Subject: 1.5 mL snap-cap microcentrifuge tube

Hello,

Our laboratories need a single-use 1.5 mL snap-cap microcentrifuge tube for mixing, spinning, heating and freezing small water-based samples. We expect to use 20 million a year, supplied sterile in bags. Caps must not get lost or swapped between samples.

The tubes go into rotors, racks and heating blocks that we already own. Their holes are 11.0 to 11.6 mm across, and the tube hangs from the top edge. The wells narrow over the last 18 mm at 17.5° included. Rim to tip must be 39 to 40.6 mm. Holes are 13.5 mm apart along a row, with 22 mm between rows, and every place must be usable with the tubes shut. Our storage boxes allow 45 mm of shut height. An empty tube should weigh no more than 1.3 g, to limit waste.

A full tube must survive 28,000 x g at its tip without leaking, in a 45° rotor with the tip at 84 mm radius. It is stored as cold as -90 °C, heated shut to 95 °C, and sometimes autoclaved open at 121 °C for 20 minutes. The outside is wiped with ethanol or dilute bleach.

Staff wear gloves and handle hundreds a day. Closing should take no more than 50 N of thumb force and opening no more than 30 N, and they should feel when the tube is shut. Some samples are drawn through the closed cap with a 0.8 mm needle, which should need under 10 N.

Some contents are sensitive to light, but the level must stay visible. We need volume marks up to 1.5 mL, true within 5%, and room to write on the cap and the side.

Regards,
Laboratory supplies

# The design

**1. What the spin and the block ask for**

Three load cases set the sizes.

- **Spin.** 1.5 g of water at 28,000 x g pulls with 0.0015 × 28,000 × 9.81 = 412 N. The tube wall adds its own weight.
- **Heating shut.** At 95 °C, warmed air (1.25 bar) plus vapour (0.85 bar) less the atmosphere leaves about 1.1 bar. On the 9.2 mm seal that is 7 N. In a full tube the expanding liquid squeezes the air, and the force nears 10 N.
- **Freezing.** 1.5 mL of water grows by about 0.13 mL, so there must be air above it.

**2. One piece, with the cap on a strap**

A screw cap with a gasket seals well, but it needs two hands, adds pieces and can be swapped between tubes. A loose stopper is quicker but gets lost. I mould vessel, strap and cap as one piece, so the cap stays with its sample.

The material must therefore do everything. Polystyrene softens below 121 °C and cracks when folded. Polycarbonate stands the heat but makes a poor living hinge. Medical-grade polypropylene folds, survives the autoclave and tolerates ethanol and dilute bleach. A smoky black tint cuts the light while the level still shows.

**3. A wall that fits both the hole and 1.5 mL**

Rim to tip is 39.5 mm. The cone takes the last 18 mm at 17.5°, with a tip radius of 2.8 mm, and meets the barrel at 10.35 mm diameter. A 10.8 mm collar under the flange centres the tube in the hole.

The barrel wall is 0.8 mm. At 1.0 mm throughout, 1.5 mL would stand about 36.3 mm above the tip, and the shut plug reaches down to 36.0 mm. At 0.8 mm the liquid stands at 34.5 mm. That leaves 1.5 mm of air, and the hollow plug gives ice more room. Mass pushes the same way: each 0.1 mm on the barrel wall adds about 0.04 g.

Pressure rises towards the tip, so the wall grows to 0.9 mm at the top of the cone, 1.0 mm at its foot and 1.2 mm at the tip.

I check the wall as if it hung from the flange alone, with full acceleration everywhere:

- **Along the wall.** Liquid and vessel below the flange are about 2.3 g, or 632 N. The most stressed section, just under the flange, has 23.5 mm², so it sees 27 MPa.
- **Round the wall.** At the foot of the barrel the pressure is 4.3 MPa, and 4.3 × 4.38 / 0.8 = 24 MPa.

Polypropylene yields at about 30 MPa. The rotor bore backs the wall and lowers both figures.

**4. A seal that clicks**

A smooth tapered plug gives no click and can creep out under pressure. An O-ring adds a second material in contact with the sample. I use a bead on a hollow plug, which snaps into a groove 2.8 mm below the rim.

- The bead is 9.4 mm across, the throat 9.1 mm and the groove 9.2 mm. The bead passes with 0.3 mm of interference and stays squeezed by 0.2 mm.
- With bead and groove each held to ±0.05 mm, the squeeze stays between 0.1 and 0.3 mm.
- The plug wall is 0.6 mm, so that it can spring inward.
- The collar runs down to 3.4 mm below the rim. It backs the whole groove and leaves 0.78 mm of wall there.
- The mouth narrows from 10.4 to 9.4 mm in the first millimetre, which centres the plug. A taper of about 7° then wedges the bead in.

The cap's rim, ribs and heel land on the flange as the bead seats, so the thumb has a firm stop.

**5. A hinge that folds below the cap's crown**

The web is 0.35 mm thick and 3.2 mm long, measured to the middle of the blends at its ends, and level with the flange's underside. Shut, it forms a half circle of 1.03 mm radius centred in the plane of the mouth. The loop therefore reaches no lower than the flange's underside and stays below the cap's crown. Skin strain is 0.175 / 1.025 = 17%, which polypropylene takes as a living hinge. A 0.6 mm web in the same height would see 33%.

**6. A cap for thumb, pen and needle**

The cap is 13.2 mm wide, the same as the flange, which leaves 0.3 mm between centred neighbours at 13.5 mm. The thumb lip reaches 3.1 mm past the flange. It sits about 1.9 times as far from the hinge as the plug does, so 21 N at the lip gives about 40 N at the plug. Two 0.8 mm ribs and a cross rib carry the thumb's force across the nose.

The plate is 1.0 mm thick and flat outside for writing. Piercing force grows with thickness: I estimate 6 N through 0.3 mm, so about 20 N through the full plate. A dish inside the plug therefore thins the centre to 0.3 mm over a 2 mm spot. The needle has 0.6 mm to spare all round.

**7. Marks that need no split mould**

Seven levels are marked: 0.1, 0.25, 0.5, 0.75, 1.0, 1.25 and 1.5 mL, each placed from the inside volume. The ticks stand only 0.04 mm proud, with sloping flanks, so that the cooling wall should draw clear of the engraving. A frosted patch 12 mm high on the back takes a pen.

**Making it**

- Injection moulding suits the volume. At a 10 s cycle, 32 cavities make 20 million in about 1,740 hours.
- The cap is moulded flat, plug up, so that plug and bore draw along parallel axes.
- Barrel and bore have 0.5° of draft, cap and strap sides 2°.
- The gate is at the tip, on the axis, so that melt loads the core evenly and no weld line should lie in the wall or web.
- The bead and groove are stripped warm. The steel at the plug's neck must pass a bead 0.38 mm larger, about 4%, so the bead has a ramp. The plug's core pin withdraws before the stripping, which frees the bead to spring inward.
- The bore is polished, and no release agent is used.

Nothing is bought in except resin, colour and bags; the piercing needle is the user's own.

**From mould to bag**

1. Open the cavity, draw the plug pin, then push flange and cap rim off together with a stripper plate.
2. Inspect for flash, short shots and pinholes. Gauge bead and groove for each cavity, and sample cap force and leakage.
3. Bag the tubes open, seal the bag and sterilise by electron beam. There is no assembly.

**Check against the brief**

| Target | Verdict |
|---|---|
| Holes from 11.0 mm | Met cold, as drawn: 10.8 mm, about 10.9 mm with the tightest seal shut. Not shown at 95 °C, where the collar grows by about 0.1 mm more: its size and tolerance have to be worked out |
| Rim to tip 39 to 40.6 mm; cone 18 mm, 17.5° | Met: 39.5 mm; cone as asked |
| 13.5 mm pitch, 22 mm rows | Met: 13.2 mm wide, 19.8 mm from lip to loop; in loose holes neighbours can touch, but all fit |
| Shut height 45 mm | Met: 41.0 mm |
| Mass 1.3 g | Met: 1.1 g |
| 28,000 x g, no leak | To be tested: the wall's 27 MPa is only a tenth below yield and leaves out bending at the flange, which has to be worked out first; flange and seal then need a spin test |
| -90 °C storage | To be tested; thaw before working the cap |
| 95 °C shut | Missed by the tube alone: a separate lock clip is needed above 80 °C (change 1); still to be tested |
| 121 °C open; ethanol and bleach | To be tested |
| Closing 50 N | Missed at the tightest sizes: about 40 N, but up to 54 N there (change 2); still to be tested |
| Opening 30 N | To be tested: about 21 N, up to 29 N, to which the latch may add (change 2) |
| Piercing 10 N | To be tested: about 6 N, up to 8 N, on the thin spot, which the crown does not show yet (change 3) |
| Marks within 5% | To be tested on moulded tubes |
| Light kept out, level visible | To be tested; the tint is a compromise |
| Sterile supply | To be tested: dose and bag to be validated, with a radiation-stabilised grade, as the beam embrittles ordinary polypropylene |
| Writing on cap and side | Met: flat crown and frosted patch |
| 1.5 mL capacity | Met: the level is 1.5 mm below the shut plug |
| Caps not lost or swapped | Met: the strap joins cap and vessel |
| Closing can be felt | To be tested with gloves; the bead snaps into its groove |
| 20 million a year | Met by the sum above, with 32 cavities |

Three limits have to be put to the buyer. The spin rating relies on a rotor that backs the wall, so the bore of each rotor must be checked against the tube. A pierced cap does not reseal, so we need to know whether pierced tubes are spun or heated again. Racks with rows only 17 mm apart cannot take the tubes in line.

Three changes are not yet in the model that follows, and all hold up its release:

1. **Cap at 95 °C.** If the clip is forgotten, the cap can burst open and spray hot sample, so the cap needs a moulded latch that grips the flange. Its hold on a full tube at 95 °C has to be worked out and tested, and it may add to an opening force that already reaches 29 N.
2. **Closing and opening force.** The throat, only 0.1 mm narrower than the groove, and the plug wall must be resized together until the tightest sizes, latch included, close below 50 N and open below 30 N. Trial mouldings have to give both sizes, because a wider throat or a thinner plug weakens the click and the bead's hold.
3. **Aiming the needle.** The flat crown needs a mark over the thin spot, because the full plate around the dish takes about 20 N.

design.py (build123d, millimetres) builds the pieces and their assembly, and ends with product, the parts list, where each made piece names the folder of its shop programs. Its other words: bodies: what moves as one, the first standing still; joints: a tree, each at 0 in the pose drawn; after: joints that move first; holds_by: the pair that keeps a setting, or hand, or load; loose: taken away before the rest moves; stops: copies that meet at the end of a range; order: each copy with the way it comes from, and how far; show: about six seconds of the product at work; stands: false if it is held, hung or bolted down; tube: a soft hose that may be pinched shut; prop: only held or worked on; limbs: a latch, tab or flap that bends as part of its piece; yearly: how many are made in a year; spec: the ratings, loads, sizes and flows of such a product; tolerances: datums, sizes and fits that matter, by piece.

FILE: design.py
from math import cos, pi, radians, sin, tan

from build123d import *


HEIGHT = 39.5
FLANGE_D, FLANGE_T, FLANGE_EDGE = 13.2, 1.2, 0.2
COLLAR_D, COLLAR_DEPTH, COLLAR_BLEND = 10.8, 3.4, 0.05  # the collar backs the whole groove
CONE_L, CONE_ANGLE, TIP_R, DRAFT = 18, 17.5, 2.8, 0.5
# The wall grows with the spin pressure: barrel, top of the cone, its foot, tip
WALL, CONE_WALL, FOOT_WALL, TIP_WALL = 0.8, 0.9, 1.0, 1.2
LEAD_D, LEAD_DEPTH = 10.4, 1.0  # the mouth's lead-in centres the plug
MOUTH_D = 9.4  # at the lead-in's foot, where the bead begins to wedge

# Seal: the bead passes the throat, clicks into the groove and stays squeezed there
SEAL_DEPTH = 2.8
BEAD_D, BEAD_LAND, BEAD_RAMP = 9.4, 0.2, 0.75
PINCH, SQUEEZE, SEAL_BAND = 0.3, 0.2, 0.05  # on the diameter: in the throat, in the groove, plus or minus
GROOVE_LAND, GROOVE_RAMP = 0.4, 0.35

# Cap, measured from the plug's axis and from the plane that lands on the flange
CAP_W = FLANGE_D  # shut tubes clear each other at the standard's pitch of 13.5
CAP_H, PLATE_T, PLATE_EDGE, CAP_DRAFT = 1.5, 1.0, 0.3, 2
HEEL_REACH, HEEL_FROM, HEEL_W = 7.1, 5.7, 2
CHEEK, CHEEK_R = 3.5, 7
LIP_REACH, LIP_W, LIP_R = 9.7, 6, 4
RIM_REACH, RIM_NOSE_W, RIM_NOSE_R = 8.5, 5.5, 1.5
RIM_T, RIB_T, RIB_ROOT, RIB_CORNER = 0.6, 0.8, 0.2, 0.4
RIB_PITCH, CROSS_AT = 4, 4.6  # the nose's two ribs, and the cross rib that ties them to the plug
PLUG_D, PLUG_L, PLUG_END, PLUG_EDGE = 9.05, 4, 0.35, 0.15
PLUG_WALL, ROOT_W = 0.6, 0.25  # the wall, and its flare into the plate
DISH_D, SPOT_D = 5, 2
SPOT_T = 0.3  # piercing membrane

# Strap
STRAP_W, HINGE_REACH, WEB_BLEND = 3.8, 10.5, 1.5
WEB_T = 0.35  # living hinge
LOOP_R = FLANGE_T - WEB_T / 2  # shut, the web is a half circle with its centre in the plane of the mouth
WEB_L = pi * LOOP_R
SHUT = 180  # the cap leaves the mould lying flat, not raised to its resting angle
REST = 30  # where the cap comes to rest once the hinge has been folded
BACK = 100  # how far the cap can be held back from flat before its lip nears the barrel

# Volume scale and writing patch: engraved in the cavity, about as deep as the wall shrinks away from it
MAIN_ML, HALF_ML = (0.1, 0.5, 1.0, 1.5), (0.25, 0.75, 1.25)
TICK_H, TICK_RISE = 0.55, 0.04
TICK_INNER, TICK_OUTER = 36, 68  # degrees to each side of the front
PATCH_FROM, PATCH_TO, PATCH_RISE, PATCH_ARC = 22, 34, 0.02, 80  # on the back
# The patch and the cap's crown are frosted for writing, and are drawn smooth

# The user's needle: 21 G x 40 with a long bevel (ISO 7864), on a female luer hub (ISO 80369-7)
NEEDLE_D, NEEDLE_BORE, NEEDLE_L, BEVEL = 0.8, 0.5, 40, 12
HUB_D, HUB_L, HUB_NOSE_D, HUB_NOSE_L = 6, 17, 3, 6
LUER_D, LUER_DEPTH, LUER_TAPER = 4.3, 9, 0.06
NEEDLE_Z = TIP_WALL + 0.05  # its point, off the axis, stands on the round floor
NEEDLE_LIFT = 60  # clear of the cap's swing
POISE, STAB = 2, 10  # its point is aimed from above the shut cap's crown, and driven past it

HALF_CONE = radians(CONE_ANGLE / 2)
TAPER, CAP_TAPER = tan(radians(DRAFT)), tan(radians(CAP_DRAFT))
GROOVE_R, THROAT_R = (BEAD_D - SQUEEZE) / 2, (BEAD_D - PINCH) / 2
PLATE_Z = PLATE_T - CAP_H
PLUG_Z = PLATE_Z + PLUG_L
END_R = BEAD_D / 2 - PLUG_WALL + (PLUG_Z - SEAL_DEPTH) * CAP_TAPER  # the plug's bore at its open end
UNDER = HEIGHT - FLANGE_T  # underside of flange and web, and the mould's parting
CAP_X = -2 * HINGE_REACH


def skin(z):
    """Outside radius of cone or barrel at height z."""
    return TIP_R / cos(HALF_CONE) + (min(z, CONE_L) - TIP_R) * tan(HALF_CONE) + max(z - CONE_L, 0) * TAPER


def wall(z, depth=0):
    """The point of the wall's section at height z, so deep under the skin."""
    return skin(z) - depth, z


def room():
    """The inside of the vessel: round floor, cone, barrel, locking groove, throat and lead-in."""
    floor_r = (skin(TIP_WALL) - FOOT_WALL) * cos(HALF_CONE) / (1 - sin(HALF_CONE))
    shoulder = CONE_L + (CONE_WALL - WALL) / tan(HALF_CONE)
    low, high = HEIGHT - SEAL_DEPTH - GROOVE_LAND / 2, HEIGHT - SEAL_DEPTH + GROOVE_LAND / 2
    with BuildPart() as part:
        with BuildSketch(Plane.XZ):
            with BuildLine():
                floor = CenterArc((0, TIP_WALL + floor_r), floor_r, -90, 90 - CONE_ANGLE / 2)
                Polyline(floor @ 1, wall(shoulder, WALL), wall(low - GROOVE_RAMP, WALL), (GROOVE_R, low),
                         (GROOVE_R, high), (THROAT_R, high + GROOVE_RAMP), (MOUTH_D / 2, HEIGHT - LEAD_DEPTH),
                         (LEAD_D / 2, HEIGHT), (0, HEIGHT), floor @ 0)
            make_face()
        revolve(axis=Axis.Z)
    return part.part


def level(ml):
    """The height to which so many mL fill the vessel."""
    inside, low, high = room(), TIP_WALL, HEIGHT
    while high - low > 0.01:
        z = (low + high) / 2
        if inside.split(Plane.XY.offset(z), Keep.BOTTOM).volume < 1000 * ml:
            low = z
        else:
            high = z
    return round(z, 2)


def vessel():
    """The solid outside of the vessel, with its scale and writing patch."""
    collar = HEIGHT - COLLAR_DEPTH
    marks = [(PATCH_FROM, PATCH_TO, PATCH_RISE, 180 - PATCH_ARC / 2, 180 + PATCH_ARC / 2)]
    for volumes, arcs in ((MAIN_ML, [(-TICK_OUTER, -TICK_INNER), (TICK_INNER, TICK_OUTER)]),
                          (HALF_ML, [(-TICK_INNER, TICK_INNER)])):
        marks += [(z - TICK_H / 2, z + TICK_H / 2, TICK_RISE, *arc) for z in map(level, volumes) for arc in arcs]
    with BuildPart() as part:
        with BuildSketch(Plane.XZ) as section:
            with BuildLine():
                tip = CenterArc((0, TIP_R), TIP_R, -90, 90 - CONE_ANGLE / 2)
                Polyline(tip @ 1, wall(CONE_L), wall(collar - COLLAR_BLEND),
                         (COLLAR_D / 2 - (UNDER - collar) * TAPER, collar), (COLLAR_D / 2, UNDER),
                         (FLANGE_D / 2, UNDER), (FLANGE_D / 2 - FLANGE_T * TAPER, HEIGHT), (0, HEIGHT), tip @ 0)
            make_face()
            under, top = section.vertices().group_by(Axis.Y)[-2:]
            fillet([under.sort_by(Axis.X)[0], top.sort_by(Axis.X)[-1]], FLANGE_EDGE)
        revolve(axis=Axis.Z)
        # Marks in relief, with sloping flanks: they leave the wall whole
        for low, high, rise, start, end in marks:
            with BuildSketch(Plane.XZ.rotated((0, 0, start - 90))):
                Polygon(wall(low - rise, rise), wall(low + rise, -rise),
                        wall(high - rise, -rise), wall(high + rise, rise), align=None)
            revolve(axis=Axis.Z, revolution_arc=end - start)
    return part.part


def cap_outline(reach, nose_w, nose_r):
    """Round at the strap, narrowing to a blunt nose at the thumb."""
    r = CAP_W / 2
    with BuildSketch() as outline:
        with BuildLine():
            heel = CenterArc((HEEL_REACH - r, 0), r, -90, 180)
            Polyline(heel @ 1, (-CHEEK, r), (-reach, nose_w / 2), (-reach, -nose_w / 2), (-CHEEK, -r), heel @ 0)
        make_face()
        fillet(outline.vertices().group_by(Axis.X)[1], CHEEK_R)
        fillet(outline.vertices().group_by(Axis.X)[0], nose_r)
    return outline.sketch


def drafted(outline, z, height, angle=CAP_DRAFT):
    """A block or pocket on the outline, from level z, that narrows by its draft angle."""
    with BuildPart() as part:
        extrude(Pos(Z=z) * outline, amount=abs(height), dir=(0, 0, height))
        draft(part.faces().filter_by(Plane.XY, reverse=True), Plane((0, 0, z), z_dir=(0, 0, height)), angle)
    return part.part


def cap():
    """The cap, plug up."""
    plate, rim = cap_outline(LIP_REACH, LIP_W, LIP_R), cap_outline(RIM_REACH, RIM_NOSE_W, RIM_NOSE_R)
    low, high = SEAL_DEPTH - BEAD_LAND / 2, SEAL_DEPTH + BEAD_LAND / 2
    neck = low - BEAD_RAMP
    neck_r = PLUG_D / 2 - neck * TAPER
    root_r = neck_r - PLUG_WALL - (neck - PLATE_Z) * TAPER
    with BuildPart() as part:
        # Plate with its rounded thumb lip, and the rim on it
        add(drafted(plate, -CAP_H, PLATE_T))
        fillet(part.edges().group_by(Axis.Z)[-1], PLATE_EDGE)
        add(drafted(rim, -CAP_H, CAP_H))
        fillet(part.edges().group_by(Axis.Z)[0], PLATE_EDGE)
        # Pockets leave rim, heel and cross rib to land on the flange, and two ribs that bear the thumb
        land = part.faces().sort_by(Axis.Z)[-1]
        with BuildSketch(mode=Mode.PRIVATE) as pockets:
            add(land)
            offset(amount=-RIM_T)
            Circle(PLUG_D / 2, mode=Mode.SUBTRACT)
            with Locations((-CROSS_AT, 0)):
                Rectangle(RIB_T, CAP_W, mode=Mode.SUBTRACT)
                with GridLocations(0, RIB_PITCH, 1, 2):
                    Rectangle(RIM_REACH, RIB_T, align=(Align.MAX, Align.CENTER), mode=Mode.SUBTRACT)
            with Locations((HEEL_FROM, 0)):
                Rectangle(HEEL_REACH, HEEL_W, align=(Align.MIN, Align.CENTER), mode=Mode.SUBTRACT)
            offset(amount=-RIB_CORNER)
            offset(amount=RIB_CORNER)
        add([drafted(pocket, 0, PLATE_Z) for pocket in pockets.faces()], mode=Mode.SUBTRACT)
        fillet(part.faces(Select.LAST).group_by(Axis.Z)[0].edges(), RIB_ROOT)
        # Hollow plug: its bore follows the bead, so that the wall stays even and springy
        with BuildSketch():
            Circle((PLUG_D - PLUG_WALL) / 2)
        extrude(amount=PLATE_Z, mode=Mode.SUBTRACT)
        with BuildSketch(Plane.XZ) as plug:
            Polygon((root_r - ROOT_W, PLATE_Z), (neck_r, PLATE_Z), (PLUG_D / 2, 0), (neck_r, neck),
                    (BEAD_D / 2, low), (BEAD_D / 2, high), (END_R + PLUG_END, PLUG_Z), (END_R, PLUG_Z),
                    (BEAD_D / 2 - PLUG_WALL, low), (neck_r - PLUG_WALL, neck), (root_r, PLATE_Z + ROOT_W), align=None)
            fillet(plug.vertices().group_by(Axis.Y)[-1], PLUG_EDGE)
        revolve(axis=Axis.Z)
        # Dish down to the piercing spot
        with Locations((0, 0, SPOT_T - CAP_H)):
            Cone(SPOT_D / 2, DISH_D / 2, PLATE_T - SPOT_T, align=(Align.CENTER, Align.CENTER, Align.MIN),
                 mode=Mode.SUBTRACT)
    return part.part


def strap():
    """Two arms that taper from flange and cap to the living hinge."""
    web = [(-HINGE_REACH + WEB_L / 2, UNDER + WEB_T), (-HINGE_REACH - WEB_L / 2, UNDER + WEB_T)]
    tube_end, cap_end = WALL - FLANGE_D / 2, CAP_X + HEEL_REACH - RIM_T
    rim_x, crown = cap_end + RIM_T / 2, HEIGHT - CAP_H
    with BuildPart() as part:
        with BuildSketch(Plane.XZ) as section:
            Polygon((tube_end, HEIGHT), (-FLANGE_D / 2, HEIGHT), *web, (rim_x, HEIGHT), (cap_end, HEIGHT),
                    (cap_end - PLATE_EDGE, crown), (rim_x, crown), (web[1][0], UNDER), (tube_end, UNDER), align=None)
            fillet(section.vertices().group_by(Axis.Y)[-2], WEB_BLEND)
        extrude(amount=STRAP_W, both=True)
        # Its sides lean in both ways from the parting
        with BuildSketch(Plane.YZ):
            side = STRAP_W / 2 - CAP_H * CAP_TAPER
            Polygon((0, UNDER - CAP_H), (side, UNDER - CAP_H), (STRAP_W / 2, UNDER), (side, UNDER + CAP_H),
                    (0, UNDER + CAP_H), align=None)
            mirror(about=Plane.YZ)
        extrude(amount=CAP_X, mode=Mode.INTERSECT)
    return part.part


def make_tube():
    with BuildPart() as tube:
        add(vessel())
        add(room(), mode=Mode.SUBTRACT)
        add(strap())
        with Locations((CAP_X, 0, HEIGHT)):
            add(cap())
    return tube.part


def make_needle():
    """Point down, at z = 0."""
    mouth = NEEDLE_L + HUB_L
    floor = mouth - LUER_DEPTH
    with BuildPart() as needle:
        with BuildSketch(Plane.XZ):
            Polygon((NEEDLE_BORE / 2, 0), (NEEDLE_D / 2, 0), (NEEDLE_D / 2, NEEDLE_L), (HUB_NOSE_D / 2, NEEDLE_L),
                    (HUB_D / 2, NEEDLE_L + HUB_NOSE_L), (HUB_D / 2, mouth), (LUER_D / 2, mouth),
                    ((LUER_D - LUER_TAPER * LUER_DEPTH) / 2, floor), (NEEDLE_BORE / 2, floor), align=None)
        revolve(axis=Axis.Z)
        split(bisect_by=Plane((NEEDLE_D / 2, 0, 0)).rotated((0, 90 - BEVEL, 0)))
    return needle.part


if __name__ == "__main__":
    assembly = Compound(children=[
        Location((0, 0, 0)) * make_tube(),  # Tube-1
        Location((0, 0, NEEDLE_Z)) * make_needle(),  # Needle-1
    ])

LIP = [CAP_X - (LIP_REACH + RIM_REACH) / 2, 0, HEIGHT + PLATE_Z]
CROWN = [CAP_X, 0, HEIGHT - CAP_H]
FLANGE_SIDE = [0, -FLANGE_D / 2, HEIGHT - FLANGE_T / 2]
BEAD, GROOVE = [CAP_X, BEAD_D / 2, HEIGHT + SEAL_DEPTH], [0, GROOVE_R, HEIGHT - SEAL_DEPTH]
ENTER = SHUT - 11  # the plug meets the lead-in
HUB_SIDE = [0, -HUB_D / 2, NEEDLE_Z + NEEDLE_L + (HUB_NOSE_L + HUB_L) / 2]
PRICK = HEIGHT + CAP_H - NEEDLE_Z  # the needle's lift at which its point meets the shut cap

product = {
    "name": "1.5 mL snap-cap microcentrifuge tube",
    "yearly": 20_000_000,
    "pieces": {"Tube": {"folder": "tube", "material": "PP medical", "finish": "#2a2a2a plastic"},
               "Needle": {"bought": "hypodermic needle 21 G, 0.8 x 40", "material": "stainless steel 304",
                          "finish": "stainless steel", "grams": 0.3, "prop": True}},
    "bodies": {"tube": ["Tube-1"], "needle": ["Needle-1"]},
    "joints": [{"name": "needle", "type": "slide", "on": "tube", "moves": "needle", "at": [0, 0, NEEDLE_Z],
                "axis": [0, 0, 1], "range": [0, NEEDLE_LIFT], "loose": True, "after": {"cap": SHUT},
                "holds_by": ["Needle-1", "cap"]}],
    # Bead and groove hold the cap only when shut; elsewhere the strap springs it back to REST
    "limbs": [{"name": "cap", "of": "Tube-1",
               "box": [[CAP_X - CAP_W, -CAP_W, UNDER - CAP_H], [-HINGE_REACH, CAP_W, HEIGHT + PLUG_L]],
               "at": [-HINGE_REACH, 0, HEIGHT], "axis": [0, 1, 0], "range": [-BACK, SHUT], "holds_by": ["cap", "Tube-1"]}],
    "stops": [{"joint": "cap", "at": SHUT, "between": ["cap", "Tube-1"]}],
    "order": [{"put": ["Tube-1"]}, {"put": ["Needle-1"], "from": [0, 0, 1], "travel": HEIGHT}],
    "show": [{"move": {joint: to}, "seconds": seconds} for joint, to, seconds in
             (("cap", REST, 0.4), ("needle", NEEDLE_LIFT, 0.6), ("cap", ENTER, 1.2), ("cap", SHUT, 0.5),
              ("needle", PRICK - STAB, 0.9), ("needle", NEEDLE_LIFT, 0.6),
              ("cap", ENTER, 0.4), ("cap", REST, 1.1), ("cap", REST, 0.4))],
    # Bead and groove are each formed by one round steel, and are gauged for each cavity
    "tolerances": {"Tube": {"features": [{"at": at, "size": [-SEAL_BAND, SEAL_BAND]} for at in (BEAD, GROOVE)]}},
    "stands": False,  # a hand, rack or rotor holds it
    "spec": {
        "mates": [["Tube-1", "tube 1.5"]], "wetted": ["Tube-1"], "meets": ["water", "ethanol", "bleach", "autoclave"],
        # It is thawed before the cap is worked, autoclaved open, and needs a separate lock clip above 80 C
        # The rcf is at the tip, in a fixed-angle rotor whose bore backs barrel and cone; grams is the empty mass
        "range_c": [-90, 121], "rcf": 28000, "grams": 1.1,
        "acts": [
            {"act": "put tube in rack", "mate": "tube 1.5 hole", "grip": "Tube-1", "at": FLANGE_SIDE,
             "by": ["weight"], "curve": [[0, -0.01], [UNDER, -0.01]], "source": "worked"},
            {"act": "snap cap close", "joint": "cap", "from": REST, "to": SHUT, "grip": "cap", "at": CROWN,
             "hold": "Tube-1", "by": [["cap", "Tube-1"]], "source": "worked",
             "curve": [[REST, 0], [90, 0.4], [ENTER, 0.8], [173, 22], [176, 40], [179, 9], [SHUT, 22]]},
            {"act": "tube from hole", "mate": "tube 1.5 hole", "grip": "Tube-1", "at": FLANGE_SIDE,
             "by": ["weight"], "curve": [[0, 0.025], [UNDER, 0.025]], "source": "worked"},
            {"act": "snap cap open", "joint": "cap", "from": SHUT, "to": REST, "grip": "cap", "at": LIP,
             "hold": "Tube-1", "by": [["cap", "Tube-1"]], "source": "worked",
             "curve": [[SHUT, 9], [178, 21], [176, 8], [173, 4], [ENTER, -0.3], [90, -0.2], [REST, 0]]},
            {"act": "pierce the thin spot with a needle", "joint": "needle", "from": PRICK + POISE, "to": PRICK - STAB,
             "grip": "Needle-1", "at": HUB_SIDE, "hold": "Tube-1", "by": [["Needle-1", "cap"], "cutting"],
             "curve": [[PRICK - depth, force] for depth, force in
                       ((-POISE, 0), (0, 0), (SPOT_T, 3.8), (1.9, 6.2), (3.5, 5.7), (4.1, 2.3), (STAB, 2.3))],
             "source": "worked"},
        ],
    },
}
